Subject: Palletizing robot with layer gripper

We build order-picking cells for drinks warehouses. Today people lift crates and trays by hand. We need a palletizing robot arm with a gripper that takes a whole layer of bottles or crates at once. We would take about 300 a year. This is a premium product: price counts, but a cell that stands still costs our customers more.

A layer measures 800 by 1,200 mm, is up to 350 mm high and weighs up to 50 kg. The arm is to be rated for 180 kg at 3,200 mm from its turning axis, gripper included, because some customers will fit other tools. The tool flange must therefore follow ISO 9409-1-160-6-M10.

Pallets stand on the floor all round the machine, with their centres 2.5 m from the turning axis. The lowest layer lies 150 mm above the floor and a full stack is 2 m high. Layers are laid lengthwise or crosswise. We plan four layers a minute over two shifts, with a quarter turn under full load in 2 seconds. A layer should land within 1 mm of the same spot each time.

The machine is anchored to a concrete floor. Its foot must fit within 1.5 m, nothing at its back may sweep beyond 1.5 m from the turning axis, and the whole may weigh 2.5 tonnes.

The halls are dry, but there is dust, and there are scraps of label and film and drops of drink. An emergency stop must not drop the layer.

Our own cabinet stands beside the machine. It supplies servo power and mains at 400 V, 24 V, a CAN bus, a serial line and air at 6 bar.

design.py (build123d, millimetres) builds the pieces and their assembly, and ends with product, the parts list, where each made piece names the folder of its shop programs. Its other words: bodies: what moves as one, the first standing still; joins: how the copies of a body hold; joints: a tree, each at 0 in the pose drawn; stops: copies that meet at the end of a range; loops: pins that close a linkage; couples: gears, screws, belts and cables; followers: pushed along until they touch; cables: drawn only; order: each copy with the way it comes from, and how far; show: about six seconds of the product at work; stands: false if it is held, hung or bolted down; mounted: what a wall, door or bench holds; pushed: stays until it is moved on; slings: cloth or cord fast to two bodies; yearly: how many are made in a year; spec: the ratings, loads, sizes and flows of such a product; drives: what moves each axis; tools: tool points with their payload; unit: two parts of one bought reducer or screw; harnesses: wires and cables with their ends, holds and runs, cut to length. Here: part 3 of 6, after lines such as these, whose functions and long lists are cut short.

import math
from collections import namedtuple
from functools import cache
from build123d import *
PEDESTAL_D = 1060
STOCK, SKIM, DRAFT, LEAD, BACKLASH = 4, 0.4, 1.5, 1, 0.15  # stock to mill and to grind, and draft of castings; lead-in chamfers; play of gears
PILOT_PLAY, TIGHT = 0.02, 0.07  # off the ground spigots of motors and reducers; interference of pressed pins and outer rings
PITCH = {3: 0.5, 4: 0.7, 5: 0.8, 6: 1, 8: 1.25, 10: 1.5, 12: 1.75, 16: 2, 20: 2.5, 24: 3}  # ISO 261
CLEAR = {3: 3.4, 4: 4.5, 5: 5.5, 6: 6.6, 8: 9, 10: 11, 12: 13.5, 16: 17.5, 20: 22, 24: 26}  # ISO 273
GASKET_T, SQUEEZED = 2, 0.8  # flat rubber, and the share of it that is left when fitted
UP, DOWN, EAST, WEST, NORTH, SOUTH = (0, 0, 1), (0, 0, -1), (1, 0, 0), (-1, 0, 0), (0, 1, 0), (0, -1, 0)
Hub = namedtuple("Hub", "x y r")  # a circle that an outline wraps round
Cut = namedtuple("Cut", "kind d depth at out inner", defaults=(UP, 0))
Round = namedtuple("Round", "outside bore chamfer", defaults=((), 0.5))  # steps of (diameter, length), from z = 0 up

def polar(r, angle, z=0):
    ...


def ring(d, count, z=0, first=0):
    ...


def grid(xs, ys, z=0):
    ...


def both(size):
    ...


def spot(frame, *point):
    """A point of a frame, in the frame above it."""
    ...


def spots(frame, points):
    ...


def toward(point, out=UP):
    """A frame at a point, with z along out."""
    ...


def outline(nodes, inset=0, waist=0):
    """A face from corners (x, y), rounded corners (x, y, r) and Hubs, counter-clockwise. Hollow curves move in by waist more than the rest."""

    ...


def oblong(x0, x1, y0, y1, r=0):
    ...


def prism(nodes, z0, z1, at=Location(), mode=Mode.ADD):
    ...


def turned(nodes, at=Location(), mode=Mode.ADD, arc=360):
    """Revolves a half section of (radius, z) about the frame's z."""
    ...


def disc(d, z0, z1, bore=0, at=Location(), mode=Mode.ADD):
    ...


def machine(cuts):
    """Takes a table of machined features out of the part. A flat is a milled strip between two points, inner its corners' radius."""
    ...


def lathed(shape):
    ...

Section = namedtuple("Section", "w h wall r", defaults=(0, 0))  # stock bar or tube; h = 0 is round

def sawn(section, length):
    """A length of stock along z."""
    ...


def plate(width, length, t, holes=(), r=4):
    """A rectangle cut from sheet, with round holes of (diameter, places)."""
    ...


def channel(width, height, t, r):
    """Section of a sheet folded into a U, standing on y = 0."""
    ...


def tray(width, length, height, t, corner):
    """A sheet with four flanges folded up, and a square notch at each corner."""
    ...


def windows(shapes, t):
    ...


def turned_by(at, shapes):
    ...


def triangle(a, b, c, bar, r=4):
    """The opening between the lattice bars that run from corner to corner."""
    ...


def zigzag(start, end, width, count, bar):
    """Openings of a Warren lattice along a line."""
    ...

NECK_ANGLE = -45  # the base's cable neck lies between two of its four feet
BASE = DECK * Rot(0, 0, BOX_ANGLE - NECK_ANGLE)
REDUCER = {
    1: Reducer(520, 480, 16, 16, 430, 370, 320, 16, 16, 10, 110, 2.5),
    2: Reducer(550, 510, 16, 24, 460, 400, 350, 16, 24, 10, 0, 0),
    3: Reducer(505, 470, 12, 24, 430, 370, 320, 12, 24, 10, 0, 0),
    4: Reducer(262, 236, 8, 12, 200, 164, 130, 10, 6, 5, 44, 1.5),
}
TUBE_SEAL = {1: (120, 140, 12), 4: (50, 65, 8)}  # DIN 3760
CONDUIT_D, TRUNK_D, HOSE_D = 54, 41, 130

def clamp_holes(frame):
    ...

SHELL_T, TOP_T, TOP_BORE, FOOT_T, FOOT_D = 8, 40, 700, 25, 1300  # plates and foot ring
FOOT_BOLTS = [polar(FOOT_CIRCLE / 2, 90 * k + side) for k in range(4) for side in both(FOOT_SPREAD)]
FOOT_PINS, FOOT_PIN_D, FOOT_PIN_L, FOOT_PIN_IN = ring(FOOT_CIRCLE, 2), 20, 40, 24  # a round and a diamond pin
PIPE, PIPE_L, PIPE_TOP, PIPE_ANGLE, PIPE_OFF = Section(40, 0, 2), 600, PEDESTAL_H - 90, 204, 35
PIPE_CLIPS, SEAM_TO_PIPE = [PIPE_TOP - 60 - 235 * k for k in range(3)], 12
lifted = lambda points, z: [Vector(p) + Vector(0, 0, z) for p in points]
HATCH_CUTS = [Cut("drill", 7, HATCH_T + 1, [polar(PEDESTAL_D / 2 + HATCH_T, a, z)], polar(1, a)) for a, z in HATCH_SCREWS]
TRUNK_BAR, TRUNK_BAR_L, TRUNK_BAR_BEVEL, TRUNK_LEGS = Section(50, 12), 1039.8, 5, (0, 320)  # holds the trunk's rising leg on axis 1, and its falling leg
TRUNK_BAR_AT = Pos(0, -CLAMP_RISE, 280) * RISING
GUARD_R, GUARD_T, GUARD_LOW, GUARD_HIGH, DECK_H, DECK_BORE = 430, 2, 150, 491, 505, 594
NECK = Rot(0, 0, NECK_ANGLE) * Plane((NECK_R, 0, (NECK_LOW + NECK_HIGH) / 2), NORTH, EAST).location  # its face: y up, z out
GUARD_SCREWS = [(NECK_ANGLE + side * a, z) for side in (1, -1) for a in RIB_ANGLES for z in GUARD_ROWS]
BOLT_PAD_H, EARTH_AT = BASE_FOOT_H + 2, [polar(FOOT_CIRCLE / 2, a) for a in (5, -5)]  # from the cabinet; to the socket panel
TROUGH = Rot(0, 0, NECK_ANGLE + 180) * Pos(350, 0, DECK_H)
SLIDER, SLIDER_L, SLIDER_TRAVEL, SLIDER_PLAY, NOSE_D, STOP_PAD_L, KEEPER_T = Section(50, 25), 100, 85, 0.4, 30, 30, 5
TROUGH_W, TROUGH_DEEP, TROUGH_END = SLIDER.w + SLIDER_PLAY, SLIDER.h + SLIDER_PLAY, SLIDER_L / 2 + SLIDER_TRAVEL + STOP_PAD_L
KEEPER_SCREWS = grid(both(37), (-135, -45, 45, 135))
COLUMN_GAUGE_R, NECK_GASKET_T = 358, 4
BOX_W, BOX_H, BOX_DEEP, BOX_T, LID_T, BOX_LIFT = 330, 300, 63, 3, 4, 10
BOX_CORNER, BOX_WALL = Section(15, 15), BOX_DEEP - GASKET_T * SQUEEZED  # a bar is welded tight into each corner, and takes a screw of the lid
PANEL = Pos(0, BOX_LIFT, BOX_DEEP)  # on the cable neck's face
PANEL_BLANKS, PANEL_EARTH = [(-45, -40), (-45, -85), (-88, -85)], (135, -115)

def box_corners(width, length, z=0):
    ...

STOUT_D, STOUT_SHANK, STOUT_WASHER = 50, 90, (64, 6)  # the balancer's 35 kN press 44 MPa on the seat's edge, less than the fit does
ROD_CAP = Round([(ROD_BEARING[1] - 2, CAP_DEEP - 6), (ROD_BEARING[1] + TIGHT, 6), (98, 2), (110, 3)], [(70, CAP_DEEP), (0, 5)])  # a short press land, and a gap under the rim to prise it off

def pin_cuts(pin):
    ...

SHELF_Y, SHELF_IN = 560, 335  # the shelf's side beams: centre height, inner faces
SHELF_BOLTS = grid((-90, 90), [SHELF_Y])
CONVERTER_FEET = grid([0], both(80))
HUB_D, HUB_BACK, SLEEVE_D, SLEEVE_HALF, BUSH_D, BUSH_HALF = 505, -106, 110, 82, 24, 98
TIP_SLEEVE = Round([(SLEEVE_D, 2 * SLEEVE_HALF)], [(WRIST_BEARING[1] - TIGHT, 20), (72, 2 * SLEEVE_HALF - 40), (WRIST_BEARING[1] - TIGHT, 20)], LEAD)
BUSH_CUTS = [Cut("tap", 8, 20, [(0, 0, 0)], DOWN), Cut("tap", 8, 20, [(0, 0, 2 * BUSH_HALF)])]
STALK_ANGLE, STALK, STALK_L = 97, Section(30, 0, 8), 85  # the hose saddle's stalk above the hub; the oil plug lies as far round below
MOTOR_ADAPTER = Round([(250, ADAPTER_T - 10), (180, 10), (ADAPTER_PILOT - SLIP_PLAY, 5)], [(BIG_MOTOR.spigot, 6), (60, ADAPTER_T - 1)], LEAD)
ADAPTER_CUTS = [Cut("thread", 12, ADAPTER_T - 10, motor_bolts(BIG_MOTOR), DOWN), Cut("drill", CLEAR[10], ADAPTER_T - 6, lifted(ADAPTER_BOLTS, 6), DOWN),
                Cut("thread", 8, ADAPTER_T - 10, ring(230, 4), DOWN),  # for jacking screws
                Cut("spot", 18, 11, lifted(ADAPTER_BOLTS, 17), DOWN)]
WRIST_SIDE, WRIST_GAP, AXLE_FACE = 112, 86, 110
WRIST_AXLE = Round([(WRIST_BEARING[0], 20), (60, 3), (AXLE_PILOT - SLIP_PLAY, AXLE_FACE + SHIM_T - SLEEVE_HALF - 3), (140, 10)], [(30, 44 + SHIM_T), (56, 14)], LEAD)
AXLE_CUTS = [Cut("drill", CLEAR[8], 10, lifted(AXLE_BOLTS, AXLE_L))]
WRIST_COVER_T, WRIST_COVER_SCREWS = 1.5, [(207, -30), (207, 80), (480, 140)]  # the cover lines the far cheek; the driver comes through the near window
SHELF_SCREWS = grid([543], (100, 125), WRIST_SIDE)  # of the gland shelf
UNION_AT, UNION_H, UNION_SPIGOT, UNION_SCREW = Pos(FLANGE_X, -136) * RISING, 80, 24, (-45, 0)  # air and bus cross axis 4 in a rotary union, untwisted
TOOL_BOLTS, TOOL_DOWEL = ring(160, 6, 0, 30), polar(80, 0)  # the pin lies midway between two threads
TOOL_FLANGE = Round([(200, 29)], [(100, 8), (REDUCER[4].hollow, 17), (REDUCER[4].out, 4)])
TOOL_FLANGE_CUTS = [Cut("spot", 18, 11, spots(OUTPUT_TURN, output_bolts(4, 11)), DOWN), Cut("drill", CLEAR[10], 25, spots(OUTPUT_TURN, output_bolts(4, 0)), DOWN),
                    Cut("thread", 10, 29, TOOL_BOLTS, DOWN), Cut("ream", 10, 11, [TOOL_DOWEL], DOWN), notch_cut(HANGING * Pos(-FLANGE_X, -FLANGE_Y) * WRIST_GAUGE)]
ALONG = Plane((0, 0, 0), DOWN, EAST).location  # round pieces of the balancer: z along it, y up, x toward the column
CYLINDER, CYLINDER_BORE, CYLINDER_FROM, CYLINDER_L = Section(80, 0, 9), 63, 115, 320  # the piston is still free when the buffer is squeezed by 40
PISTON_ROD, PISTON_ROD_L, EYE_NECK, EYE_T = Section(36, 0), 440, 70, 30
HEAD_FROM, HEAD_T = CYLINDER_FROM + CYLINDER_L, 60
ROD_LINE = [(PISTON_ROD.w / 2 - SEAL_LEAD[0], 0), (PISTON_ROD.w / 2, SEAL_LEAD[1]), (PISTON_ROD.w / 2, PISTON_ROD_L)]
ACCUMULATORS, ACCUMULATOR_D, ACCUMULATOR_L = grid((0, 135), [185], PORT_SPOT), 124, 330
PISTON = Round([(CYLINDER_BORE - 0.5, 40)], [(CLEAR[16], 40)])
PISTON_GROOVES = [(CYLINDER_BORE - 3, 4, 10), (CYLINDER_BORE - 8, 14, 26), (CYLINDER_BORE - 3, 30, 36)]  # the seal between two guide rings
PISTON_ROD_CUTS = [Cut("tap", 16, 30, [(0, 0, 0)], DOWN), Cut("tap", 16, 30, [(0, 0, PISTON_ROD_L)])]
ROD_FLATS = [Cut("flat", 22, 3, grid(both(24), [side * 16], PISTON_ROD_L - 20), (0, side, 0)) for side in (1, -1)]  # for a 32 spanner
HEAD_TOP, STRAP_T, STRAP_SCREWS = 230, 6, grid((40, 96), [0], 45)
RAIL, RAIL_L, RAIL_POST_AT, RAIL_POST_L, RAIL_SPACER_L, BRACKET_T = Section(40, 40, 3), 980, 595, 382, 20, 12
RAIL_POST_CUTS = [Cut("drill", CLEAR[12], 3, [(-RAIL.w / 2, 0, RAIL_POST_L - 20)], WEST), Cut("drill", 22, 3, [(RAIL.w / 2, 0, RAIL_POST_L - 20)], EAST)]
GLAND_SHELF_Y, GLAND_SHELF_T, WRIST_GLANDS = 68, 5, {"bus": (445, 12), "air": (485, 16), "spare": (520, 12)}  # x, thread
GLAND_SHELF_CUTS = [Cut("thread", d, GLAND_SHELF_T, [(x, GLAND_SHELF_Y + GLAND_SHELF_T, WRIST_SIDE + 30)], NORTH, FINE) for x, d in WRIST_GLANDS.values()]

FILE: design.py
def make_gland_shelf():
    y, z, t = GLAND_SHELF_Y, WRIST_SIDE, GLAND_SHELF_T
    with BuildPart() as part:
        prism([(y, z + 54), (y, z, 6 + t), (y + 70, z), (y + 70, z + t), (y + t, z + t, 6), (y + t, z + 54)], 425, 557, Plane.YZ.location)
        prism(oblong(410, 529, y - 1, y + 70), z - 1, z + 14, mode=Mode.SUBTRACT)
        machine([Cut("drill", CLEAR[6], t, lifted(SHELF_SCREWS, t)), *GLAND_SHELF_CUTS])
    return part.part


def make_wrist_cover():
    with BuildPart() as part:
        prism([(175, -68, 15), (445, -120, 110), (528, 16, 200), (545, 160, 30), (490, 200, 15), (320, 200, 40), (175, 98, 15)], 0, WRIST_COVER_T)
        machine([Cut("drill", CLEAR[6], WRIST_COVER_T, lifted(WRIST_COVER_SCREWS, WRIST_COVER_T))])
    return part.part


def make_accumulator_guard():
    """A strap on the head's top edge; y and z are the head's."""
    t, rise, knee, miter = STRAP_T, 50, 20, STRAP_T * math.tan(math.radians(22.5))
    with BuildPart() as part:
        prism([(0, HEAD_T), (0, knee, 2 * t), (rise, knee - rise, t), (rise, -ACCUMULATOR_L), (rise + t, -ACCUMULATOR_L), (rise + t, knee - rise + miter, 2 * t), (t, knee + miter, t), (t, HEAD_T)], 28, 108, Plane.YZ.location)
        machine([Cut("drill", CLEAR[6], t, spots(Pos(0, t), STRAP_SCREWS), NORTH)])
    return part.part


def make_gland(thread, bore):
    r, body = thread / 2, thread / 2 + 2.5
    with BuildPart() as part:
        with BuildSketch():
            RegularPolygon(body, 6, major_radius=False)
        extrude(amount=5)
        turned([(0, -10), (r, -10), (r, 5), (body, 5), (body, 22, 3), (0, 22)])
        disc(bore, -10, 22, mode=Mode.SUBTRACT)
    return part.part


def make_union_stator():
    with BuildPart() as part:
        turned([(0, 0), (28, 0), (28, UNION_H, 3), (0, UNION_H)])
        prism([Hub(0, 0, 33), Hub(*UNION_SCREW, 9)], 0, 4)  # torque arm
        machine([Cut("pocket", 30.06, UNION_H - 10, [(0, 0, 0)], DOWN), Cut("drill", CLEAR[6], 4, [(*UNION_SCREW, 4)])])
    return part.part


def make_union_rotor():
    with BuildPart() as part:
        disc(REDUCER[4].hollow + TIGHT / 2, -UNION_SPIGOT, -4)
        chamfer(part.edges().sort_by(Axis.Z)[0], LEAD)
        disc(TUBE_SEAL[4][0], -4, -0.1)
        disc(30, -0.1, UNION_H - 10.1)
    return part.part


# ---------------------------------------------------------------- Resolver converter, in a box on the horn
CONVERTER_W, CONVERTER_H, BOARD_W, BOARD_H, BOARD_T, BOARD_X, BOARD_Z = 220, 190, 100, 140, 1.6, -45, 14
BOARD_HOLES = grid((-44, 28), both(64))
BOARD_PLUGS = [24 * k for k in range(-2, 3)]  # y of the data plug and of the four resolver plugs
GLAND_Z = BOARD_Z + 6
CONVERTER_BOX_CUTS = [Cut("drill", 12.3, BOX_T, grid([CONVERTER_W / 2], BOARD_PLUGS, GLAND_Z), EAST)]
DATA_NETS = ["+24V", "GND", "DATA_A", "DATA_B"]


def resolver_nets(n):
    return [f"EXC{n}", "GND", f"SIN{n}_P", f"SIN{n}_N", f"COS{n}_P", f"COS{n}_N", f"TEMP{n}", "GND"]


def make_converter_box():
    with BuildPart() as part:
        tray(CONVERTER_W, CONVERTER_H, BOX_WALL, BOX_T, BOX_CORNER.w)
        machine([Cut("drill", CLEAR[6], BOX_T, lifted(CONVERTER_FEET, BOX_T)), Cut("drill", 4.2, BOX_T, spots(Pos(BOARD_X, 0, BOX_T), BOARD_HOLES)), *CONVERTER_BOX_CUTS])
    return part.part


def make_converter_lid():
    with BuildPart() as part:
        plate(CONVERTER_W, CONVERTER_H, LID_T, [(CLEAR[6], box_corners(CONVERTER_W, CONVERTER_H))])
    return part.part


def make_converter_board():
    with BuildPart() as part:
        plate(BOARD_W, BOARD_H, BOARD_T, [(3.2, BOARD_HOLES)], r=2)
    return part.part


# ---------------------------------------------------------------- Shelf, blower and filter vessel: from the base face, z up
TUBE, SHELF_REAR, SHELF_L = Section(50, 50, 4, 5), -1255, 1400
SHELF_TOP, CROSS_BEAMS, SHELF_FLOOR = SHELF_Y + TUBE.w / 2, (-1230, -565), 579
MAST_Y, MAST_L, MAST_ARM, MAST_ARM_L = -100, 1580, Section(30, 30), 150
SIDE_BEAM_CUTS = [Cut("drill", d, TUBE.wall, [(side * TUBE.w / 2, 0, p.X - SHELF_REAR) for p in SHELF_BOLTS], (side, 0, 0)) for d, side in ((CLEAR[16], 1), (25, -1))]
MAST_ARM_CUTS = [Cut("tap", 10, 18, [(0, 0, MAST_ARM_L)])]
MAST_ARM_AT = Pos(CROSS_BEAMS[1], MAST_Y, SHELF_TOP + MAST_L + MAST_ARM.w / 2) * Rot(0, 0, 212) * Pos(-40, 0) * ALONG
PAD_THICK = 10
SHELF_CLAMPS = [Pos(x, y, SHELF_TOP + PAD_THICK) for x, y in ((-230, 370), (-375, -370), (15, -370))]
CLAMP_PAD_CUTS = [Cut("thread", 8, PAD_THICK, clamp_holes(Pos(0, 0, PAD_THICK)))]
COVER_FROM, COVER_L, COVER_T, COVER_SCREWS = -620, 215, 3, (25, 75)
NEAR_BEAM_CUTS = [Cut("thread", 4, TUBE.wall, [(0, TUBE.w / 2, COVER_FROM + x - SHELF_REAR) for x in COVER_SCREWS], NORTH)]
BLOWER, BLOWER_R, MOUNT_H = Pos(-965, -150, SHELF_FLOOR + 18), 228, 18
BLOWER_FEET = ring(330, 3, 0, 55)
FLOOR_X, FLOOR_T = sum(CROSS_BEAMS) / 2, 4
VESSEL, VESSEL_W, VESSEL_H, VESSEL_T = Pos(-750, -100, 1252) * Rot(0, 0, -18), 230, 432, 2.5
VESSEL_SCREWS = grid(both(95), both(95))
VESSEL_LUG, VESSEL_LUG_L, VESSEL_POST, VESSEL_POST_L = Section(12, 30), 300, Section(30, 30, 3), 1025
VESSEL_LUG_CUTS = [Cut("thread", 8, 12, [(6, 0, z) for z in (30, 270)], EAST)]
VESSEL_POST_CUTS = [Cut("drill", d, 3, [(side * 15, 0, VESSEL_POST_L - z) for z in (30, 270)], (side, 0, 0)) for d, side in ((CLEAR[8], -1), (16, 1))]
VESSEL_RIM_CUTS = [Cut("thread", 8, 8, lifted(VESSEL_SCREWS, 8))]
SPIGOT, SPIGOT_L = Section(120, 0, 2), 100  # for hose of 120 bore
FILTER_PORT, FILTER_SQUEEZE = 100, 0.1
SLEEVE_GAP, SLEEVE_GRIP = 40, 40  # a rubber sleeve, clipped to both spigots, lets the blower rock on its mounts under the fixed vessel


def make_shelf_floor():
    feet = spots(Pos(BLOWER.position.X - FLOOR_X, BLOWER.position.Y), BLOWER_FEET)
    with BuildPart() as part:
        plate(CROSS_BEAMS[1] - CROSS_BEAMS[0] - TUBE.w, 2 * SHELF_IN, FLOOR_T, [(CLEAR[8], feet)], r=10)
    return part.part


def make_post_tie():
    """Caps the vessel's post and ties it to a corner of the mast, whose axis is the origin"""
    edge = -TUBE.w / 2
    with BuildPart() as part:
        prism([(-67, -54, 2), (-40, -65, 4), (10, -50, 4), (10, edge), (edge, edge), (edge, 5), (-47, 5, 4)], 0, 5)
    return part.part


def make_cable_cover():
    t, out, top = COVER_T, -45, 82
    with BuildPart() as part:
        prism([(20, 0), (20, t), (out, t, t), (out, top, t), (118, top), (118, top + t), (out - t, top + t, 2 * t), (out - t, 0, 2 * t)], 0, COVER_L)
        machine([Cut("drill", d, t, [(0, y, z) for z in COVER_SCREWS], NORTH) for d, y in ((CLEAR[4], t), (12, top + t))])
    return part.part


def make_blower():
    inlet = VESSEL.position - BLOWER.position
    with BuildPart() as part:
        turned([(0, 0), (190, 0), (190, 22), (BLOWER_R - 8, 30, 25), (BLOWER_R - 8, 175, 45), (105, 190), (92, 240), (92, 450), (0, 450)])  # side channel and motor
        disc(2 * BLOWER_R + 10, 62, 100)
        fin = Rot(90, 0, 0) * Pos(0, 0, -2.5) * Solid.extrude(outline([(125, 4), (BLOWER_R + 4, 4, 30), (BLOWER_R + 4, 200, 55), (125, 200)]), (0, 0, 5))
        add([Rot(0, 0, 7.5 * k + 2) * fin for k in range(48)])
        disc(260, 180, 204)
        with Locations(Pos(0, 0, 340)):
            with PolarLocations(97, 36):
                Box(16, 4, 215)
        turned([(0, 448), (113, 448), (113, 540, 20), (88, 595, 10), (0, 595)])  # fan cowl
        for r in (25, 45, 65):  # its grille
            for at in ARMS:
                turned(oblong(r, r + 10, 590, 595), at, Mode.SUBTRACT, 75)
        for x0, x1, half in ((-180, -152, 62), (-152, -150, 60), (-150, -85, 62)):  # terminal box: lid, joint and body
            prism(oblong(*both(half), 278 - half, 298 + half, half - 50), x0, x1, Plane.YZ.location)
        for z in (262, 314):  # knock-outs
            disc(36, 0, 2, 28, toward((-128, -62, z), SOUTH))
        for p in ring(2 * BLOWER_R, 6, 0, 5.75):  # lugs and screws of the cover
            disc(34, 56, 106, at=Pos(p))
            disc(16, 106, 116, at=Pos(p))
        for z in (255, 425):
            for x in (-15, 75):
                prism(oblong(x - 14, x + 14, -112, -50), z - 14, z + 14)  # pads for the motor's feet
                machine([Cut("blind", 10, 14, [(x, -112, z)], SOUTH)])
        disc(SPIGOT.w, 150, inlet.Z - SPIGOT_L - SLEEVE_GAP, 100, Pos(inlet.X, inlet.Y))
        for (x, y), top in (((inlet.X, inlet.Y), inlet.Z - SPIGOT_L - SLEEVE_GAP - SLEEVE_GRIP), ((220, -100), 600)):  # inlet and outlet silencers
            disc(160, 40, 150, at=Pos(x, y))
            disc(140, 150, top, 100, Pos(x, y))
        with Locations(Pos(-BLOWER_R - 12, 0, 185) * Rot(90, 0, 0)):
            Torus(22, 6)  # lifting eye
        machine([Cut("pocket", 8, 14, BLOWER_FEET, DOWN)])
    return part.part


def make_rubber_mount():
    with BuildPart() as part:
        turned([(0, 9), (4, 9), (4, 0), (20, 0), (20, MOUNT_H), (4, MOUNT_H), (4, MOUNT_H + 12), (0, MOUNT_H + 12)])
    return part.part


def make_vessel_half():
    with BuildPart() as part:
        prism(channel(VESSEL_W, VESSEL_W / 2, VESSEL_T, 6), 0, VESSEL_H)
    return part.part


def make_filter_cartridge():
    with BuildPart() as part:
        prism([tuple(polar(85 - 14 * (k % 2), 5 * k))[:2] for k in range(72)], 10, VESSEL_H - 70)  # pleats
        disc(176, 0, 10)
        disc(176, VESSEL_H - 70, VESSEL_H - 62)
        prism(oblong(-80, 80, -2, 2), VESSEL_H - 62, VESSEL_H + 8 + GASKET_T * SQUEEZED)  # the lid bears on this handle
        disc(FILTER_PORT + FILTER_SQUEEZE, -16, 0)  # this soft collar seals in the vessel's floor
        turned([(0, -16), (46, -16), (46, 4), (65, 4), (65, VESSEL_H - 70), (0, VESSEL_H - 70)], mode=Mode.SUBTRACT)
    return part.part


def make_hose_cuff():
    with BuildPart() as part:
        disc(HOSE_D + 2, 0, 50, SPIGOT.w)
        disc(HOSE_D + 8, 16, 42, SPIGOT.w)
        prism(oblong(-16, 16, HOSE_D / 2, HOSE_D / 2 + 16, 3), 19, 39)
    return part.part


# ---------------------------------------------------------------- Layer gripper: from the tool face, z up; each of its four arms is drawn along +x
ARMS = [Rot(0, 0, 90 * k) for k in range(4)]  # even ones clamp the layer's long sides, odd ones its ends
STROKE, BAR_L, TOP_BAR_L = (250, 50), (760, 970), (1100, 970)  # side, end

# The adapter reaches out to four posts that are welded to the webs and bolted right through the frame: 790 Nm of tilt bend it by 25 MPa
FRAME_POST, FRAME_POSTS, PILOT_D = Section(30, 30), grid(both(130), both(130)), 70
TOOL_PILOT = Round([(PILOT_D + TIGHT, 25), (99.96, 6)], [(56, 31)], LEAD)
GRIPPER_ADAPTER_CUTS = [Cut("drill", CLEAR[10], 20, lifted(TOOL_BOLTS, 20)), Cut("ream", 10, 10, lifted([TOOL_DOWEL], 20)), Cut("thread", 10, 20, lifted(FRAME_POSTS, 20))]
PILOT_SEAT = Cut("seat", PILOT_D, 20, [(0, 0, 20)])
BEAM_HALF, BEAM_END, FRAME_TOP, FRAME_T, WEB_H, SHEET_T = 120, 780, -20, 5, 92, 3
FRAME_UNDER = FRAME_TOP - 2 * FRAME_T - WEB_H
FRAME_POST_CUTS = [Cut("drill", CLEAR[10], WEB_H, [(0, 0, WEB_H)])]
TRUING, LAND_W = 1, 26  # the guides' seats are milled this deep into the floor and the decks, and this wide into the floor, after welding
FLOOR_UNDER = FRAME_UNDER - TRUING
GUIDE_Y, GUIDE_H, BLOCKS, BLOCK_SCREWS = 104, 28, (580, 715), grid(both(13), both(13))  # a size 15 ball guide under each web of a beam
CARRIER_HALF, CARRIER_IN, LEG_IN, LEG_OUT, LEG_FOOT, DECK_T, SIDE_T = 150, 530, 770, 858, -860, 10, 6
DECK_TOP = FRAME_UNDER - GUIDE_H + TRUING
KNEE_BAR = 20  # the knee's lattice: 33 MPa at the welds' ends under the clamp's 990 N
SENSOR_AT, SENSOR_SCREWS = Pos(735, LEG_FOOT + 6.5), grid(both(12), [0])  # on each side clamp a sensor looks in under the bar, for the gap below the layer
AIR_SQUARE, LUG_X, LUG_T = 64, 750, 20  # cylinders of bore 50, inside the beams
AIR_Z = FRAME_UNDER + FRAME_T + AIR_SQUARE / 2
CLAMP_BAR, CLAMP_FACE, TOP_BAR, TOP_BAR_Z = Section(40, 60, 3), 648, Section(25, 25, 2.5), -225
HANGER, HANGER_AT, CHAMBER_TOP = Section(25, 25), 175, -440
# The gripper is a vacuum hood. The clamps close the skirts round the foot of a layer of 800 x 1200, of any height to 380, and draw them 4 into a foam
# seal round the roof; flaps and gussets shut the corners. 20 mbar lift 1900 N on the layer, and the blower keeps them up against 45 cm2 of leaks.
CHAMBER_W, CHAMBER_L, RIM, ROOF_SEAL_T = 884, 1200, Section(6, 30), 20
SUCTION_AT, SUCTION_L = (320, -230), 330
TERMINAL_AT, TERMINAL_SCREWS, REGULATOR_AT = Pos(0, 470, FRAME_TOP), grid(both(92), [0]), 400
SKIRT_T, STRIP, PAD_T = 1, Section(3, 25), 8
RIVET_NUT = (5, 7, 12)


def air_cylinder_ends(k):
    nose = LUG_X - 36 - STROKE[k % 2]
    return nose - 106 - STROKE[k % 2], nose


def air_cylinder_screws(k):
    tail, nose = air_cylinder_ends(k)
    return grid((tail + 16, nose - 16), [0])


def guide_from(k):
    return BLOCKS[0] - STROKE[k % 2] - 50


def guide_screws(k):
    return range(BEAM_END - 50, guide_from(k), -60)


GUIDE_LANDS = [Cut("flat", LAND_W, TRUING, spots(at, grid((guide_from(k) - 5, BEAM_END + 8), [y])), DOWN, 8) for k, at in enumerate(ARMS) for y in both(GUIDE_Y)]
GUIDE_HOLES = Cut("drill", CLEAR[5], FRAME_T, [p for k, at in enumerate(ARMS) for p in spots(at, grid(guide_screws(k), both(GUIDE_Y)))], DOWN)


def top_bar_face(k):
    """The skirt hangs from the middle of its clamp's travel, or as near to it as the carrier allows."""
    return min(CLAMP_FACE - STROKE[k % 2] / 2, LEG_IN - STROKE[k % 2] - TOP_BAR.w - 3)


def strip_screws(length):
    return [40 + (length - 80) * n / 3 for n in range(4)]


def cross_outline():
    arm = [(205, -205, 20), (260, -BEAM_HALF, 40), (BEAM_END, -BEAM_HALF, 30), (BEAM_END, BEAM_HALF, 30), (260, BEAM_HALF, 40)]
    return [(*tuple(spot(at, x, y))[:2], r) for at in ARMS for x, y, r in arm]


def make_frame_top():
    with BuildPart() as part:
        prism(cross_outline(), 0, FRAME_T)
        for k, at in enumerate(ARMS):
            windows(turned_by(at, [oblong(170, 400, -90, 90, 25), oblong(540, 750, -90, 90, 25)] if k == 1 else zigzag((130, 0), (BEAM_END, 0), 210, 5, 28)), FRAME_T)
            machine([Cut("drill", 10, FRAME_T, spots(at, grid(guide_screws(k), both(GUIDE_Y), FRAME_T))), Cut("drill", 20, FRAME_T, [spot(at, HANGER_AT, HANGER_AT, FRAME_T)])])  # for the driver
        machine([Cut("drill", PILOT_D + 0.3, FRAME_T, [(0, 0, FRAME_T)]), Cut("drill", CLEAR[10], FRAME_T, lifted(TOOL_BOLTS + FRAME_POSTS, FRAME_T)),
                 Cut("drill", CLEAR[6], FRAME_T, spots(Pos(0, TERMINAL_AT.position.Y, FRAME_T), TERMINAL_SCREWS))])
    return part.part


def frame_floor_blank():
    t = FRAME_T + TRUING
    with BuildPart() as part:
        prism(cross_outline(), 0, t)
        for k, at in enumerate(ARMS):
            slot = oblong(LUG_X - STROKE[k % 2] - 6, BEAM_END + 10, -23, 23, 3)
            windows(turned_by(at, [slot, *(oblong(x, x + 110, y - 24, y + 24, 15) for x in ((160,), (160, 300))[k % 2] for y in both(62))]), t)
            machine([Cut("drill", CLEAR[8], t, spots(at, lifted(air_cylinder_screws(k), t)))])
        machine([Cut("drill", 200, t, [(0, 0, t)]), Cut("drill", CLEAR[10], t, grid(both(HANGER_AT), both(HANGER_AT), t) + lifted(FRAME_POSTS, t))])
    return Pos(0, 0, -TRUING) * part.part


def make_frame_floor():
    blank = frame_floor_blank()
    with BuildPart() as part:
        add(blank)
        machine([*GUIDE_LANDS, GUIDE_HOLES])
    return part.part


def make_frame_web():
    with BuildPart() as part:
        prism(oblong(BEAM_HALF, BEAM_END - 15, 0, WEB_H, 2), 0, SHEET_T)
        windows(zigzag((BEAM_HALF + 20, WEB_H / 2), (REGULATOR_AT, WEB_H / 2), WEB_H - 14, 4, 16) + zigzag((REGULATOR_AT, WEB_H / 2), (BEAM_END - 15, WEB_H / 2), WEB_H - 14, 6, 16), SHEET_T)
        machine([Cut("drill", CLEAR[6], SHEET_T, grid([REGULATOR_AT], (26, 66), SHEET_T))])
    return part.part


def make_carrier_side():
    """In the plane of x and the gripper's z."""
    under, bar = DECK_TOP - DECK_T - 12, CLAMP_FACE + CLAMP_BAR.w
    with BuildPart() as part:
        prism([(CARRIER_IN, under, 6), (LEG_IN, under, 30), (LEG_IN, LEG_FOOT + 70, 30), (bar, LEG_FOOT + CLAMP_BAR.h), (bar, LEG_FOOT), (LEG_OUT, LEG_FOOT, 70),
               (LEG_OUT, -30, 90), (735, -30, 100), (CARRIER_IN, -115, 6)], 0, SIDE_T)
        middle, knots = (LEG_IN + LEG_OUT) / 2, [(545, -160), (630, -86), (675, -160), (728, -46), (762, -160), (808, -52), (840, -160)]
        windows(zigzag((middle, under), (middle, LEG_FOOT + 40), LEG_OUT - LEG_IN - 14, 13, 14) + [triangle(*knots[n:n + 3], KNEE_BAR) for n in range(5)]
                + zigzag((bar + 5, LEG_FOOT + 32), (LEG_IN + 35, LEG_FOOT + 32), 50, 2, 12), SIDE_T)
        machine([Cut("drill", CLEAR[4], SIDE_T, spots(SENSOR_AT, SENSOR_SCREWS), DOWN)])
    return part.part


LEG_WEB_H = DECK_TOP - DECK_T - LEG_FOOT - 75


def make_carrier_web():
    half, bay = CARRIER_HALF - SIDE_T, 160
    with BuildPart() as part:
        prism(oblong(-half, half, 0, LEG_WEB_H, 2), 0, SHEET_T)
        x, low = half - 14, 16
        for n in range(3):  # three crosses
            y = low + bay * n
            windows([triangle((side * x, y), (side * x, y + bay), (0, y + bay / 2), 22) for side in (1, -1)], SHEET_T)
        windows([[(22 - x, y, 4), (0, y - bay / 2 + 13, 4), (x - 22, y, 4), (0, y + bay / 2 - 13, 4)] for y in (low + bay, low + 2 * bay)], SHEET_T)
        windows([triangle((-x, low), (x, low), (0, low + bay / 2), 22), triangle((-x, low + 3 * bay), (x, low + 3 * bay), (0, low + 2.5 * bay), 22),
                 *(oblong(11 - x, x - 11, y, y + 30, 6) for y in (520, 570))], SHEET_T)
    return part.part


DECK_CLAMPING = Cut("drill", 8, DECK_T, grid((560, 735), both(55), DECK_T))  # hold it on the mill
DECK_CUTS = [Cut("drill", CLEAR[4], DECK_T, [at + p for at in grid(BLOCKS, both(GUIDE_Y), DECK_T) for p in BLOCK_SCREWS])]
DECK_LANDS = [Cut("flat", LAND_W + 14, TRUING, grid((CARRIER_IN - 12, LEG_OUT + 8), [y], DECK_T - TRUING)) for y in both(GUIDE_Y)]
CARRIER_LUG_CUTS = [Cut("drill", CLEAR[12], LUG_T, [(0, AIR_Z - DECK_TOP, LUG_T)])]


def make_carrier_deck():
    with BuildPart() as part:
        prism(oblong(CARRIER_IN, LEG_OUT - 4, *both(CARRIER_HALF - SIDE_T), 3), 0, DECK_T)
        windows([oblong(625, 670, -75, 75, 15), oblong(792, 834, -122, 122, 15)], DECK_T)
        machine([DECK_CLAMPING, *DECK_LANDS, *DECK_CUTS])
    return part.part


def make_carrier_lug():
    with BuildPart() as part:
        prism([(-20, 0), (20, 0), Hub(0, AIR_Z - DECK_TOP, 20)], 0, LUG_T)
        machine(CARRIER_LUG_CUTS)
    return part.part


def rail_profile(play, top):
    flank = [(7.5 + play, top), (7.5 + play, -6), (5.5 + play, -8), (7.5 + play, -10), (7.5 + play, -15 - play)]
    return flank + [(-y, z) for y, z in flank[::-1]]


def make_guide_rail(k):
    with BuildPart() as part:
        prism(rail_profile(0, 0)[::-1], guide_from(k), BEAM_END, Plane.YZ.location)
        machine([Cut("pocket", 5, 8, grid(guide_screws(k), [0]))])
    return part.part


def make_guide_block():
    with BuildPart() as part:
        prism([(-17, -4.3), (-17, -GUIDE_H), (17, -GUIDE_H), (17, -4.3), *rail_profile(0.05, -4.3)], *both(30.7), Plane.YZ.location)
        machine([Cut("pocket", 4, 6, lifted(BLOCK_SCREWS, -GUIDE_H), DOWN)])
    return part.part


def make_air_cylinder(k):
    (tail, nose), axis, a = air_cylinder_ends(k), Pos(0, 0, AIR_Z) * Plane.YZ.location, AIR_SQUARE / 2
    with BuildPart() as part:
        prism(oblong(2 - a, a - 2, 2 - a, a - 2, 12), tail, nose, axis)
        for x in (tail, nose - 34):
            prism(oblong(-a, a, -a, a, 6), x, x + 34, axis)
        disc(50, tail + 38, nose - 38, at=axis, mode=Mode.SUBTRACT)
        disc(20.06, nose - 38, nose, at=axis, mode=Mode.SUBTRACT)
        machine([Cut("pocket", 8, 14, lifted(air_cylinder_screws(k), AIR_Z - a), DOWN)])
    return part.part


def make_air_piston(k):
    nose, axis = air_cylinder_ends(k)[1], Pos(0, 0, AIR_Z) * Plane.YZ.location
    with BuildPart() as part:
        disc(49.94, nose - 68, nose - 38, at=axis)
        disc(20, nose - 38, LUG_X, at=axis)
        disc(12, LUG_X - 20, LUG_X, at=axis, mode=Mode.SUBTRACT)
    return part.part


HEM_LOW = LEG_FOOT + CLAMP_BAR.h - STRIP.h / 2  # middle of the skirt's lower hem
SKIRT_FOLDS = (TOP_BAR_Z - STRIP.h / 2 - 2, HEM_LOW + STRIP.h / 2 + 2)


def flap_corners(side):
    """The two ends of its seam with the skirt, and the corner that hangs free."""
    top = top_bar_face(0) - SKIRT_T
    return Vector(top + 1, side * TOP_BAR_L[0] / 2, SKIRT_FOLDS[0] - 4), Vector(CLAMP_FACE - 2, side * BAR_L[0] / 2, SKIRT_FOLDS[1] + 4), Vector(top + 40, side * 515, LEG_FOOT)


def flap_frame(side):
    a, b, c = flap_corners(side)
    return Plane(a, b - a, (b - a).cross(c - a)).location


def make_skirt(k):
    top, low, t, wide, narrow = top_bar_face(k), CLAMP_FACE, SKIRT_T, TOP_BAR_L[k] / 2, BAR_L[k] / 2
    z1, z2 = SKIRT_FOLDS
    shift = t * math.tan(math.atan2(low - top, z1 - z2) / 2)
    with BuildPart() as part:
        prism([(top, z1 + 27), (top - t, z1 + 27), (top - t, z1 - shift, 10 + t), (low - t, z2 - shift, 10), (low - t, z2 - 27), (low, z2 - 27), (low, z2, 10 + t), (top, z1, 10)],
              *both(wide), Rot(90, 0, 0))
        if narrow < wide:
            for side in (1, -1):
                prism([(side * wide, z1 - 4), (side * narrow, z2 + 4), (side * narrow, z2 - 30), (side * wide, z2 - 30)], 0, low, Plane.YZ.location, Mode.SUBTRACT)
        machine([Cut("drill", CLEAR[5], t, [(x, y - half, z) for x, z, half in ((top, TOP_BAR_Z, wide), (low, HEM_LOW, narrow)) for y in strip_screws(2 * half)], EAST)])
    return part.part


def make_skirt_flap():
    """Carries each end of a side skirt on to the layer's corner."""
    a, b, c = spots(flap_frame(1).inverse(), flap_corners(1))
    with BuildPart() as part:
        prism([(a.X, a.Y), (b.X, b.Y), (c.X, c.Y, 12), (a.X, a.Y + 10)], *both(SKIRT_T / 2))
    return part.part


def gusset_corners(side):
    """Top and foot of its seam with the flap, then foot and top of its seam with the end skirt."""
    hem = spot(flap_frame(side), 0, 10), flap_corners(side)[2]
    top, foot = (hem[0] + (hem[1] - hem[0]) * ((z - hem[0].Z) / (hem[1].Z - hem[0].Z)) for z in (CHAMBER_TOP + 20, SKIRT_FOLDS[1] - 25))
    skirt = Vector(BAR_L[1] / 2 - 6, side * (CLAMP_FACE - SKIRT_T), SKIRT_FOLDS[1] + 2)
    lean = (CLAMP_FACE - top_bar_face(1)) / (SKIRT_FOLDS[0] - SKIRT_FOLDS[1])
    across = skirt - top - (foot - top) * ((skirt.Z - top.Z) / (foot.Z - top.Z))
    return top, foot, skirt, top + across * ((skirt.Y - side * lean * (top.Z - skirt.Z) - top.Y) / across.Y)


def gusset_frame(side):
    a, b, c, _ = gusset_corners(side)
    return Plane(a, b - a, (b - a).cross(c - a)).location


def make_corner_gusset():
    """Shuts the hood between a flap and an end skirt."""
    with BuildPart() as part:
        prism([(p.X, p.Y) for p in spots(gusset_frame(1).inverse(), gusset_corners(1))], *both(SKIRT_T / 2))
    return part.part


def bar_cuts(length, section, y):
    return [Cut("drill", RIVET_NUT[1], section.wall, [(-section.w / 2, y, z) for z in strip_screws(length)], WEST)]


def strip_cuts(length):
    return [Cut("drill", CLEAR[5], STRIP.w, [(STRIP.w / 2, 0, z) for z in strip_screws(length)], EAST)]


RIM_L = (CHAMBER_L, CHAMBER_W - 2 * RIM.w)
RIM_X = (CHAMBER_W / 2 - RIM.w / 2, CHAMBER_L / 2 - RIM.w / 2)
HANGER_CUTS = [Cut("tap", 10, 24, [(0, 0, FLOOR_UNDER - CHAMBER_TOP)])]
# A pad on the roof carries the vacuum switch, and the valve that lets air in to drop the layer
VENT_AT, VENT_D, VENT_PAD_T, SWITCH_X, VENT_SCREWS = Pos(25, 330), 80, 15, -95, grid(both(45), both(45))
VENT_PAD_CUTS = [Cut("thread", 10, VENT_PAD_T, [(SWITCH_X, 0, VENT_PAD_T)], UP, 1), Cut("tap", 6, 10, lifted(VENT_SCREWS, VENT_PAD_T))]  # M10 x 1; M6


def make_vent_pad():
    with BuildPart() as part:
        prism(oblong(SWITCH_X - 20, 60, -60, 60, 10), 0, VENT_PAD_T)
        disc(VENT_D, 0, VENT_PAD_T, mode=Mode.SUBTRACT)
        machine(VENT_PAD_CUTS)
    return part.part


def make_vent_valve():
    """Flange, cage with the poppet on its seat, and pilot cylinder."""
    with BuildPart() as part:
        prism(oblong(-55, 55, -55, 55, 8), 0, 8)
        turned([(0, 8), (50, 8), (50, 56, 4), (34, 56), (34, 115, 5), (0, 115)])
        disc(VENT_D, 0, 8, mode=Mode.SUBTRACT)
        for at in ARMS:
            prism(oblong(8, 55, -28, 28), 14, 48, at, Mode.SUBTRACT)
        machine([Cut("drill", CLEAR[6], 8, lifted(VENT_SCREWS, 8))])
    return part.part


def make_valve_terminal():
    with BuildPart() as part:
        prism(oblong(-105, 105, -45, 45, 5), 0, 8)
        prism(oblong(-84, 84, -45, 45, 3), 8, 48)
        with Locations(*grid(range(-66, 31, 24), [0], 58)):
            Box(20, 80, 20)  # one valve for each clamp, one for the vent
        machine([Cut("drill", CLEAR[6], 8, lifted(TERMINAL_SCREWS, 8))])
    return part.part


def make_regulator():
    """Its back on z = 0, y up."""
    with BuildPart() as part:
        prism(oblong(-30, 30, 14, 78, 5), 0, 56)
        turned([(0, -105), (8, -105), (8, -85), (24, -85, 12), (24, 14), (17, 14), (17, 115, 4), (0, 115)], toward((0, 0, 30), NORTH))
        machine([Cut("pocket", 6, 12, grid([0], (26, 66)), DOWN)])
    return part.part


def make_vacuum_switch():
    with BuildPart() as part:
        turned([(0, -10), (5, -10), (5, 0), (15, 0), (15, 50, 3), (6, 50), (6, 62), (0, 62)])
    return part.part


def make_gap_sensor():
    with BuildPart() as part:
        prism(oblong(-20, 20, -28, 6, 3), 0, 15)
        machine([Cut("pocket", 4, 9, SENSOR_SCREWS, DOWN), *(Cut("pocket", 11, 1, [(side * 20, -17, 7.5)], (side, 0, 0)) for side in (1, -1))])
    return part.part


# ---------------------------------------------------------------- Plain turned, sawn and flat pieces
STAY = Section(25, 75, 3)  # on edge: the vacuum draws the skirts in, and they pull their top bars down
STAY_X, STAY_Z = HANGER_AT + HANGER.w, TOP_BAR_Z + (TOP_BAR.h + STAY.h) / 2
LONG_STAY_L, SHORT_STAY_L = 2 * (top_bar_face(1) + TOP_BAR.w), top_bar_face(0) + TOP_BAR.w / 2 - STAY_X
CHAMBER_RIB, CHAMBER_RIB_L = Section(12, RIM.h), CHAMBER_L - 2 * RIM.w  # under the hangers, from rim to rim


def make_pedestal_pipe():
    with BuildPart() as part:
        sawn(PIPE, PIPE_L)
    return part.part


def make_pivot_pin(pin):
    with BuildPart() as part:
        lathed(pin)
        machine(pin_cuts(pin))
    return part.part


def make_pin_washer():
    with BuildPart() as part:
        disc(48, 0, 5, CLEAR[12])
    return part.part


def make_back_washer():
    with BuildPart() as part:
        disc(STOUT_WASHER[0], 0, STOUT_WASHER[1], CLEAR[12])
    return part.part


def make_rod_cap():
    with BuildPart() as part:
        lathed(ROD_CAP)
    return part.part


def make_tip_sleeve():
    with BuildPart() as part:
        lathed(TIP_SLEEVE)
    return part.part


def make_forearm_bush():
    with BuildPart() as part:
        sawn(Section(BUSH_D, 0), 2 * BUSH_HALF)
        machine(BUSH_CUTS)
    return part.part


def make_motor_adapter():
    with BuildPart() as part:
        lathed(MOTOR_ADAPTER)
        machine(ADAPTER_CUTS)
    return part.part


def make_wrist_axle():
    with BuildPart() as part:
        lathed(WRIST_AXLE)
        machine(AXLE_CUTS)
    return part.part


def make_tool_flange():
    with BuildPart() as part:
        lathed(TOOL_FLANGE)
        machine(TOOL_FLANGE_CUTS)
    return part.part


def make_piston():
    with BuildPart() as part:
        lathed(PISTON)
        for d, z0, z1 in PISTON_GROOVES:
            disc(CYLINDER_BORE, z0, z1, d, mode=Mode.SUBTRACT)
    return part.part


def make_piston_rod():
    with BuildPart() as part:
        turned([(0, 0), *ROD_LINE, (0, PISTON_ROD_L)])
        machine(PISTON_ROD_CUTS + ROD_FLATS)
    return part.part


def make_saddle_stalk():
    with BuildPart() as part:
        sawn(STALK, STALK_L)
    return part.part


def make_hose_rail():
    with BuildPart() as part:
        sawn(RAIL, RAIL_L)
    return part.part


def make_rail_post():
    with BuildPart() as part:
        sawn(RAIL, RAIL_POST_L)
        machine(RAIL_POST_CUTS)
    return part.part


def make_rail_spacer():
    with BuildPart() as part:
        sawn(RAIL, RAIL_SPACER_L)
    return part.part


def make_near_beam():
    with BuildPart() as part:
        sawn(TUBE, SHELF_L)
        machine(SIDE_BEAM_CUTS + NEAR_BEAM_CUTS)
    return part.part


def make_far_beam():
    with BuildPart() as part:
        sawn(TUBE, SHELF_L)
        machine(SIDE_BEAM_CUTS)
    return part.part


def make_cross_beam():
    with BuildPart() as part:
        sawn(TUBE, 2 * SHELF_IN)
    return part.part


def make_mast():
    with BuildPart() as part:
        sawn(TUBE, MAST_L)
    return part.part


def make_mast_arm():
    with BuildPart() as part:
        sawn(MAST_ARM, MAST_ARM_L)
        machine(MAST_ARM_CUTS)
    return part.part


def make_clamp_pad():
    with BuildPart() as part:
        plate(50, 120, PAD_THICK)
        machine(CLAMP_PAD_CUTS)
    return part.part


def make_vessel_post():
    with BuildPart() as part:
        sawn(VESSEL_POST, VESSEL_POST_L)
        machine(VESSEL_POST_CUTS)
    return part.part


def make_vessel_lug():
    with BuildPart() as part:
        sawn(VESSEL_LUG, VESSEL_LUG_L)
        machine(VESSEL_LUG_CUTS)
    return part.part


def make_vessel_floor():
    with BuildPart() as part:
        plate(VESSEL_W + 6, VESSEL_W + 6, 3, [(FILTER_PORT, [(0, 0)])], r=10)
    return part.part


def make_vessel_rim():
    with BuildPart() as part:
        plate(VESSEL_W + 16, VESSEL_W + 16, 8, [(190, [(0, 0)])], r=10)
        machine(VESSEL_RIM_CUTS)
    return part.part


def make_vessel_gasket():
    with BuildPart() as part:
        plate(VESSEL_W + 16, VESSEL_W + 16, GASKET_T, [(190, [(0, 0)]), (CLEAR[8], VESSEL_SCREWS)], r=10)
    return part.part


def make_vessel_lid():
    with BuildPart() as part:
        plate(VESSEL_W + 16, VESSEL_W + 16, 8, [(SPIGOT.w - 4, [(0, 0)]), (CLEAR[8], VESSEL_SCREWS)], r=10)
    return part.part


def make_vessel_spigot():
    with BuildPart() as part:
        sawn(SPIGOT, SPIGOT_L)
    return part.part


def make_gripper_adapter():
    corner = FRAME_POSTS[-1]
    with BuildPart() as part:
        prism([node for at in ARMS for node in ((*tuple(spot(at, 105, 0))[:2], 120), Hub(*tuple(spot(at, corner))[:2], 22))], 0, -FRAME_TOP)
        machine([*GRIPPER_ADAPTER_CUTS, PILOT_SEAT])
    return part.part


def make_tool_pilot():
    with BuildPart() as part:
        lathed(TOOL_PILOT)
    return part.part


def make_frame_post():
    with BuildPart() as part:
        sawn(FRAME_POST, WEB_H)
        machine(FRAME_POST_CUTS)
    return part.part


def make_side_clamp_bar():
    with BuildPart() as part:
        sawn(CLAMP_BAR, BAR_L[0])
        machine(bar_cuts(BAR_L[0], CLAMP_BAR, (CLAMP_BAR.h - STRIP.h) / 2))
    return part.part


def make_end_clamp_bar():
    with BuildPart() as part:
        sawn(CLAMP_BAR, BAR_L[1])
        machine(bar_cuts(BAR_L[1], CLAMP_BAR, (CLAMP_BAR.h - STRIP.h) / 2))
    return part.part


def make_side_top_bar():
    with BuildPart() as part:
        sawn(TOP_BAR, TOP_BAR_L[0])
        machine(bar_cuts(TOP_BAR_L[0], TOP_BAR, 0))
    return part.part


def make_end_top_bar():
    with BuildPart() as part:
        sawn(TOP_BAR, TOP_BAR_L[1])
        machine(bar_cuts(TOP_BAR_L[1], TOP_BAR, 0))
    return part.part


def make_side_strip():
    with BuildPart() as part:
        sawn(STRIP, BAR_L[0])
        machine(strip_cuts(BAR_L[0]))
    return part.part


def make_side_top_strip():
    with BuildPart() as part:
        sawn(STRIP, TOP_BAR_L[0])
        machine(strip_cuts(TOP_BAR_L[0]))
    return part.part


def make_end_strip():
    with BuildPart() as part:
        sawn(STRIP, BAR_L[1])
        machine(strip_cuts(BAR_L[1]))
    return part.part


def make_side_pad():
    with BuildPart() as part:
        plate(BAR_L[0], 32, PAD_T)
    return part.part


def make_end_pad():
    with BuildPart() as part:
        plate(BAR_L[1], 32, PAD_T)
    return part.part


def make_long_stay():
    with BuildPart() as part:
        sawn(STAY, LONG_STAY_L)
    return part.part


def make_short_stay():
    with BuildPart() as part:
        sawn(STAY, SHORT_STAY_L)
    return part.part


def make_hanger():
    with BuildPart() as part:
        sawn(HANGER, FLOOR_UNDER - CHAMBER_TOP)
        machine(HANGER_CUTS)
    return part.part


def make_chamber_roof():
    with BuildPart() as part:
        plate(CHAMBER_W, CHAMBER_L, SHEET_T, [(SPIGOT.w - 4, [SUCTION_AT]), (VENT_D, [VENT_AT.position]), (10, [spot(VENT_AT, SWITCH_X, 0)])])
    return part.part


def make_side_rim():
    with BuildPart() as part:
        sawn(RIM, RIM_L[0])
    return part.part


def make_end_rim():
    with BuildPart() as part:
        sawn(RIM, RIM_L[1])
    return part.part


def make_chamber_rib():
    with BuildPart() as part:
        sawn(CHAMBER_RIB, CHAMBER_RIB_L)
    return part.part


def make_suction_pipe():
    with BuildPart() as part:
        sawn(SPIGOT, SUCTION_L)
    return part.part


def make_roof_seal(k):
    with BuildPart() as part:
        plate((CHAMBER_L + 2 * ROOF_SEAL_T, CHAMBER_W)[k], RIM.h, ROOF_SEAL_T, r=1)
    return part.part


def make_inlet_sleeve():
    r, a, b = SPIGOT.w / 2, SLEEVE_GRIP + 4, SLEEVE_GRIP + SLEEVE_GAP - 4
    wall = lambda out: [(r + out, 0), (r + out, a), (r + out + 8, (a + b) / 2, 12), (r + out, b), (r + out, a + b)]
    with BuildPart() as part:
        turned(wall(5) + wall(0)[::-1])
        for z in (SLEEVE_GRIP / 2, a + b - SLEEVE_GRIP / 2):  # clips
            disc(SPIGOT.w + 13, z - 8, z + 8, SPIGOT.w + 2)
            prism(oblong(-14, 14, r + 3, r + 18, 3), z - 8, z + 8)
    return part.part


# ---------------------------------------------------------------- Standard fasteners
SOCKET_HEAD = {4: (7, 3), 5: (8.5, 4), 6: (10, 5), 8: (13, 6), 10: (16, 8), 12: (18, 10), 16: (24, 14), 20: (30, 17)}  # ISO 4762: head, key
BUTTON_HEAD = {3: (5.6, 2.4, 2), 4: (7.6, 2.2, 2.5), 5: (9.5, 2.75, 3), 6: (10.5, 3.3, 4), 8: (14, 4.4, 5)}  # ISO 7045 and ISO 7380: head, height, key
WASHER = {10: (20, 2), 12: (24, 2.5), 16: (30, 3), 24: (44, 4)}  # ISO 7089: outside, thickness
NUT = {6: (10, 5.2, 7), 12: (18, 6, 6)}  # ISO 7040 and ISO 4035: flats, their height, whole height
HEX_HEAD = {8: (13, 5.3), 24: (36, 15)}  # ISO 4017: flats, height
DIAMOND_TIGHT = {12: 0.038, 20: 0.045}  # ISO 286 s6: the shank of a diamond pin is tight in every H7 hole
DIAMOND_PLAY = 0.15  # off the head of a diamond pin: the distance to its round pin may then stray by 0.45 each way


@cache
def make_fastener(name):
    kind, size = name.split()
    d, length = ([float(v) for v in size.lstrip("M").split("x")] + [0])[:2]
    hexagon = lambda flats: [tuple(p)[:2] for p in ring(flats / math.cos(math.pi / 6), 6)]
    with BuildPart() as part:
        if kind == "ISO7089":
            disc(WASHER[d][0], 0, WASHER[d][1], d + (1 if d > 10 else 0.5))
        elif kind in ("ISO4035", "ISO7040"):
            prism(hexagon(NUT[d][0]), 0, NUT[d][1])
            disc(0.9 * NUT[d][0], 0, NUT[d][2])
            disc(d, 0, NUT[d][2], mode=Mode.SUBTRACT)
        elif kind == "ISO2338":
            lathed(Round([(d, length)], chamfer=d / 10))
        elif kind == "STANDOFF":
            disc(4.2, 0, length, d)
        elif kind == "ISO10642":
            turned([(0, -length), (d / 2, -length), (d / 2, -0.62 * d), (1.12 * d, 0), (0, 0)])
        else:
            disc(d, -length, 0)
        if kind == "ISO4762":
            disc(SOCKET_HEAD[d][0], 0, d)
            prism(hexagon(SOCKET_HEAD[d][1]), 0.45 * d, d, mode=Mode.SUBTRACT)
        elif kind in ("ISO7380", "ISO7045"):
            head, height, key = BUTTON_HEAD[d]
            turned([(0, 0), (head / 2, 0), (head / 2, 0.3 * height), (0.65 * key, height), (0, height)])
            prism(hexagon(key), 0.3 * height, height, mode=Mode.SUBTRACT)
        elif kind == "ISO4017":
            prism(hexagon(HEX_HEAD[d][0]), 0, HEX_HEAD[d][1])
    return part.part


def make_diamond_pin(d, length):
    """The second pin of a pair. Its head bears on two lands, on y, square to the line between the pins, and only clocks the piece."""
    head, land, shank = d - DIAMOND_PLAY, d / 8, length / 2
    flank = [(land / 2, -head / 2), (d, -head / 2), (d, head / 2), (land / 2, head / 2), (d / 3, 0)]
    with BuildPart() as part:
        lathed(Round([(d + DIAMOND_TIGHT[d], shank), (head, length - shank)], chamfer=d / 10))
        for angle in (0, 180):
            prism(flank, shank, length, Rot(0, 0, angle), Mode.SUBTRACT)
    return part.part


# ---------------------------------------------------------------- Parts list: what each piece is, and where its copies sit on which body
PIECES, COPIES = {}, {}
ORANGE, BLACK, GREY, BRIGHT = "#e8720c paint", "#1b1b1d paint", "#4b504e paint", "aluminium"
IRON, A356, S235, DC01, C45, INOX = "ductile iron", "aluminium A356", "mild steel S235", "steel DC01", "steel C45", "stainless steel 304"
S355, BAR, SHEET = "structural steel S355", "aluminium 6061-T6", "aluminium 5052-H32"
CLAMPS = ["right_clamp", "far_clamp", "left_clamp", "near_clamp"]


def enter(name, entry, bodies):
    PIECES[name] = entry
    COPIES[name] = [(body.replace("_", " "), at) for body, places in bodies.items() for at in (places if isinstance(places, list) else [places])]


def made(name, material, finish, **bodies):
    enter(name, {"folder": name.lower().replace(" ", "_"), "material": material, "finish": finish}, bodies)


def standard(name, size, finish=None, **bodies):
    enter(name, {"bought": size, **({"finish": finish} if finish else {})}, bodies)


def bought(name, what, grams, finish, material="steel", threads=(), **bodies):
    enter(name, {"bought": what, "grams": grams, "finish": finish, "material": material, **({"threads": list(threads)} if threads else {})}, bodies)


def tapped(d, depth, mouths, out=UP, male=False, pitch=None):
    return [{"male": male, "d": d, "pitch": pitch or PITCH[d], "from": Vector(p), "to": Vector(p) - Vector(out) * depth} for p in mouths]


def stud(d, length, pitch=None):
    return tapped(d, length, [(0, 0, 0)], male=True, pitch=pitch)


def on(frame, points, out=UP):
    return [frame * toward(p, out) for p in points]


def each(frames, local):
    return [frame * local for frame in frames]


def within(frame, places):
    return [frame * at for at in places]


def moved(bodies, local):
    return {body: each(frames, local) for body, frames in bodies.items()}


# Pedestal and base
FRONT, PIPE_SIDE = BASE * NECK * PANEL * Pos(0, 0, LID_T), Rot(0, 0, PIPE_ANGLE)
CLIP_PLACES = [PIPE_SIDE * Pos(PEDESTAL_D / 2, 0, z) * Plane.YZ.location for z in PIPE_CLIPS]
EARTH_POINTS, STOP = on(BASE, lifted(EARTH_AT, BOLT_PAD_H)), BASE * TROUGH
made("Pedestal foot", S235, GREY, base=Location())
SHELL = PIPE_SIDE * Pos(0, 0, FOOT_T) * Rot(0, 0, -SEAM_TO_PIPE)
BACK = SHELL * Rot(0, 0, 180)
made("Pedestal shell", S235, GREY, base=SHELL)
made("Pedestal back", S235, GREY, base=BACK)
made("Hatch cover", DC01, GREY, base=BACK)
standard("Hatch screw", "ISO7380 M6x12", "zinc steel", base=[BACK * toward(cut.at[0], cut.out) for cut in HATCH_CUTS])
made("Trunk bar", S235, GREY, base=TRUNK_BAR_AT * Pos(-TRUNK_BAR_L / 2, 0, -TRUNK_BAR.h / 2) * Plane.YZ.location)
made("Pedestal top", S235, GREY, base=BASE * Pos(0, 0, 0.5 - TOP_T))
made("Pedestal pipe", "PVC", "#c9cdc9 plastic", base=PIPE_SIDE * Pos(PEDESTAL_D / 2 + PIPE_OFF, 0, PIPE_TOP - PIPE_L))
bought("Pipe clip", "pipe clip 40", 25, "#c9cdc9 plastic", "PP", base=CLIP_PLACES)

standard("Clip screw", "ISO7380 M6x12", base=each(CLIP_PLACES, Pos(0, 0, 6)))
made("Base", IRON, ORANGE, base=BASE)
BASE_PINS = on(BASE, lifted(FOOT_PINS, -FOOT_PIN_IN))
standard("Base pin", f"ISO2338 {FOOT_PIN_D}x{FOOT_PIN_L}", base=BASE_PINS[0])
bought("Base diamond pin", f"diamond locating pin {FOOT_PIN_D} x {FOOT_PIN_L}, hardened and ground, shank s6", 73, "steel", base=BASE_PINS[1])
standard("Base washer", "ISO7089 M24", base=on(BASE, lifted(FOOT_BOLTS, BOLT_PAD_H)))
standard("Base bolt", "ISO4017 M24x80", base=on(BASE, lifted(FOOT_BOLTS, BOLT_PAD_H + 4)))
standard("Earth screw", "ISO4017 M8x12", base=[*EARTH_POINTS, FRONT * Pos(PANEL_EARTH)])
made("Stop slider", C45, "blackened steel", trailing_stop=STOP * Pos(0, SLIDER_L / 2, SLIDER.h / 2 - TROUGH_DEEP) * Rot(90, 0, 0))
standard("Stop nose", f"ISO2338 {NOSE_D}x50", trailing_stop=STOP * Pos(0, 0, 1 - TROUGH_DEEP))
bought("Stop pad", "polyurethane buffer block 50 x 30 x 22", 38, "#efe9dc plastic", "TPU", base=[STOP * Rot(0, 0, a) * Pos(0, TROUGH_END, -TROUGH_DEEP) for a in (180, 0)])
made("Stop keeper", S355, BLACK, base=STOP)
standard("Keeper screw", "ISO10642 M6x16", base=on(STOP, lifted(KEEPER_SCREWS, KEEPER_T)))
made("Right guard", DC01, BLACK, base=BASE * Rot(0, 0, NECK_ANGLE))
made("Left guard", DC01, BLACK, base=BASE * Rot(0, 0, NECK_ANGLE))
standard("Guard screw", "ISO7380 M6x12", "zinc steel", base=[BASE * toward(polar(GUARD_R + GUARD_T, a, z), polar(1, a)) for a, z in GUARD_SCREWS])
made("Junction box", DC01, BLACK, base=BASE * NECK * Pos(0, BOX_LIFT))
made("Socket panel", DC01, BLACK, base=BASE * NECK * PANEL)
made("Neck gasket", "rubber EPDM", "black rubber", base=BASE * NECK * Pos(0, 0, -NECK_GASKET_T * (1 + SQUEEZED) / 2))
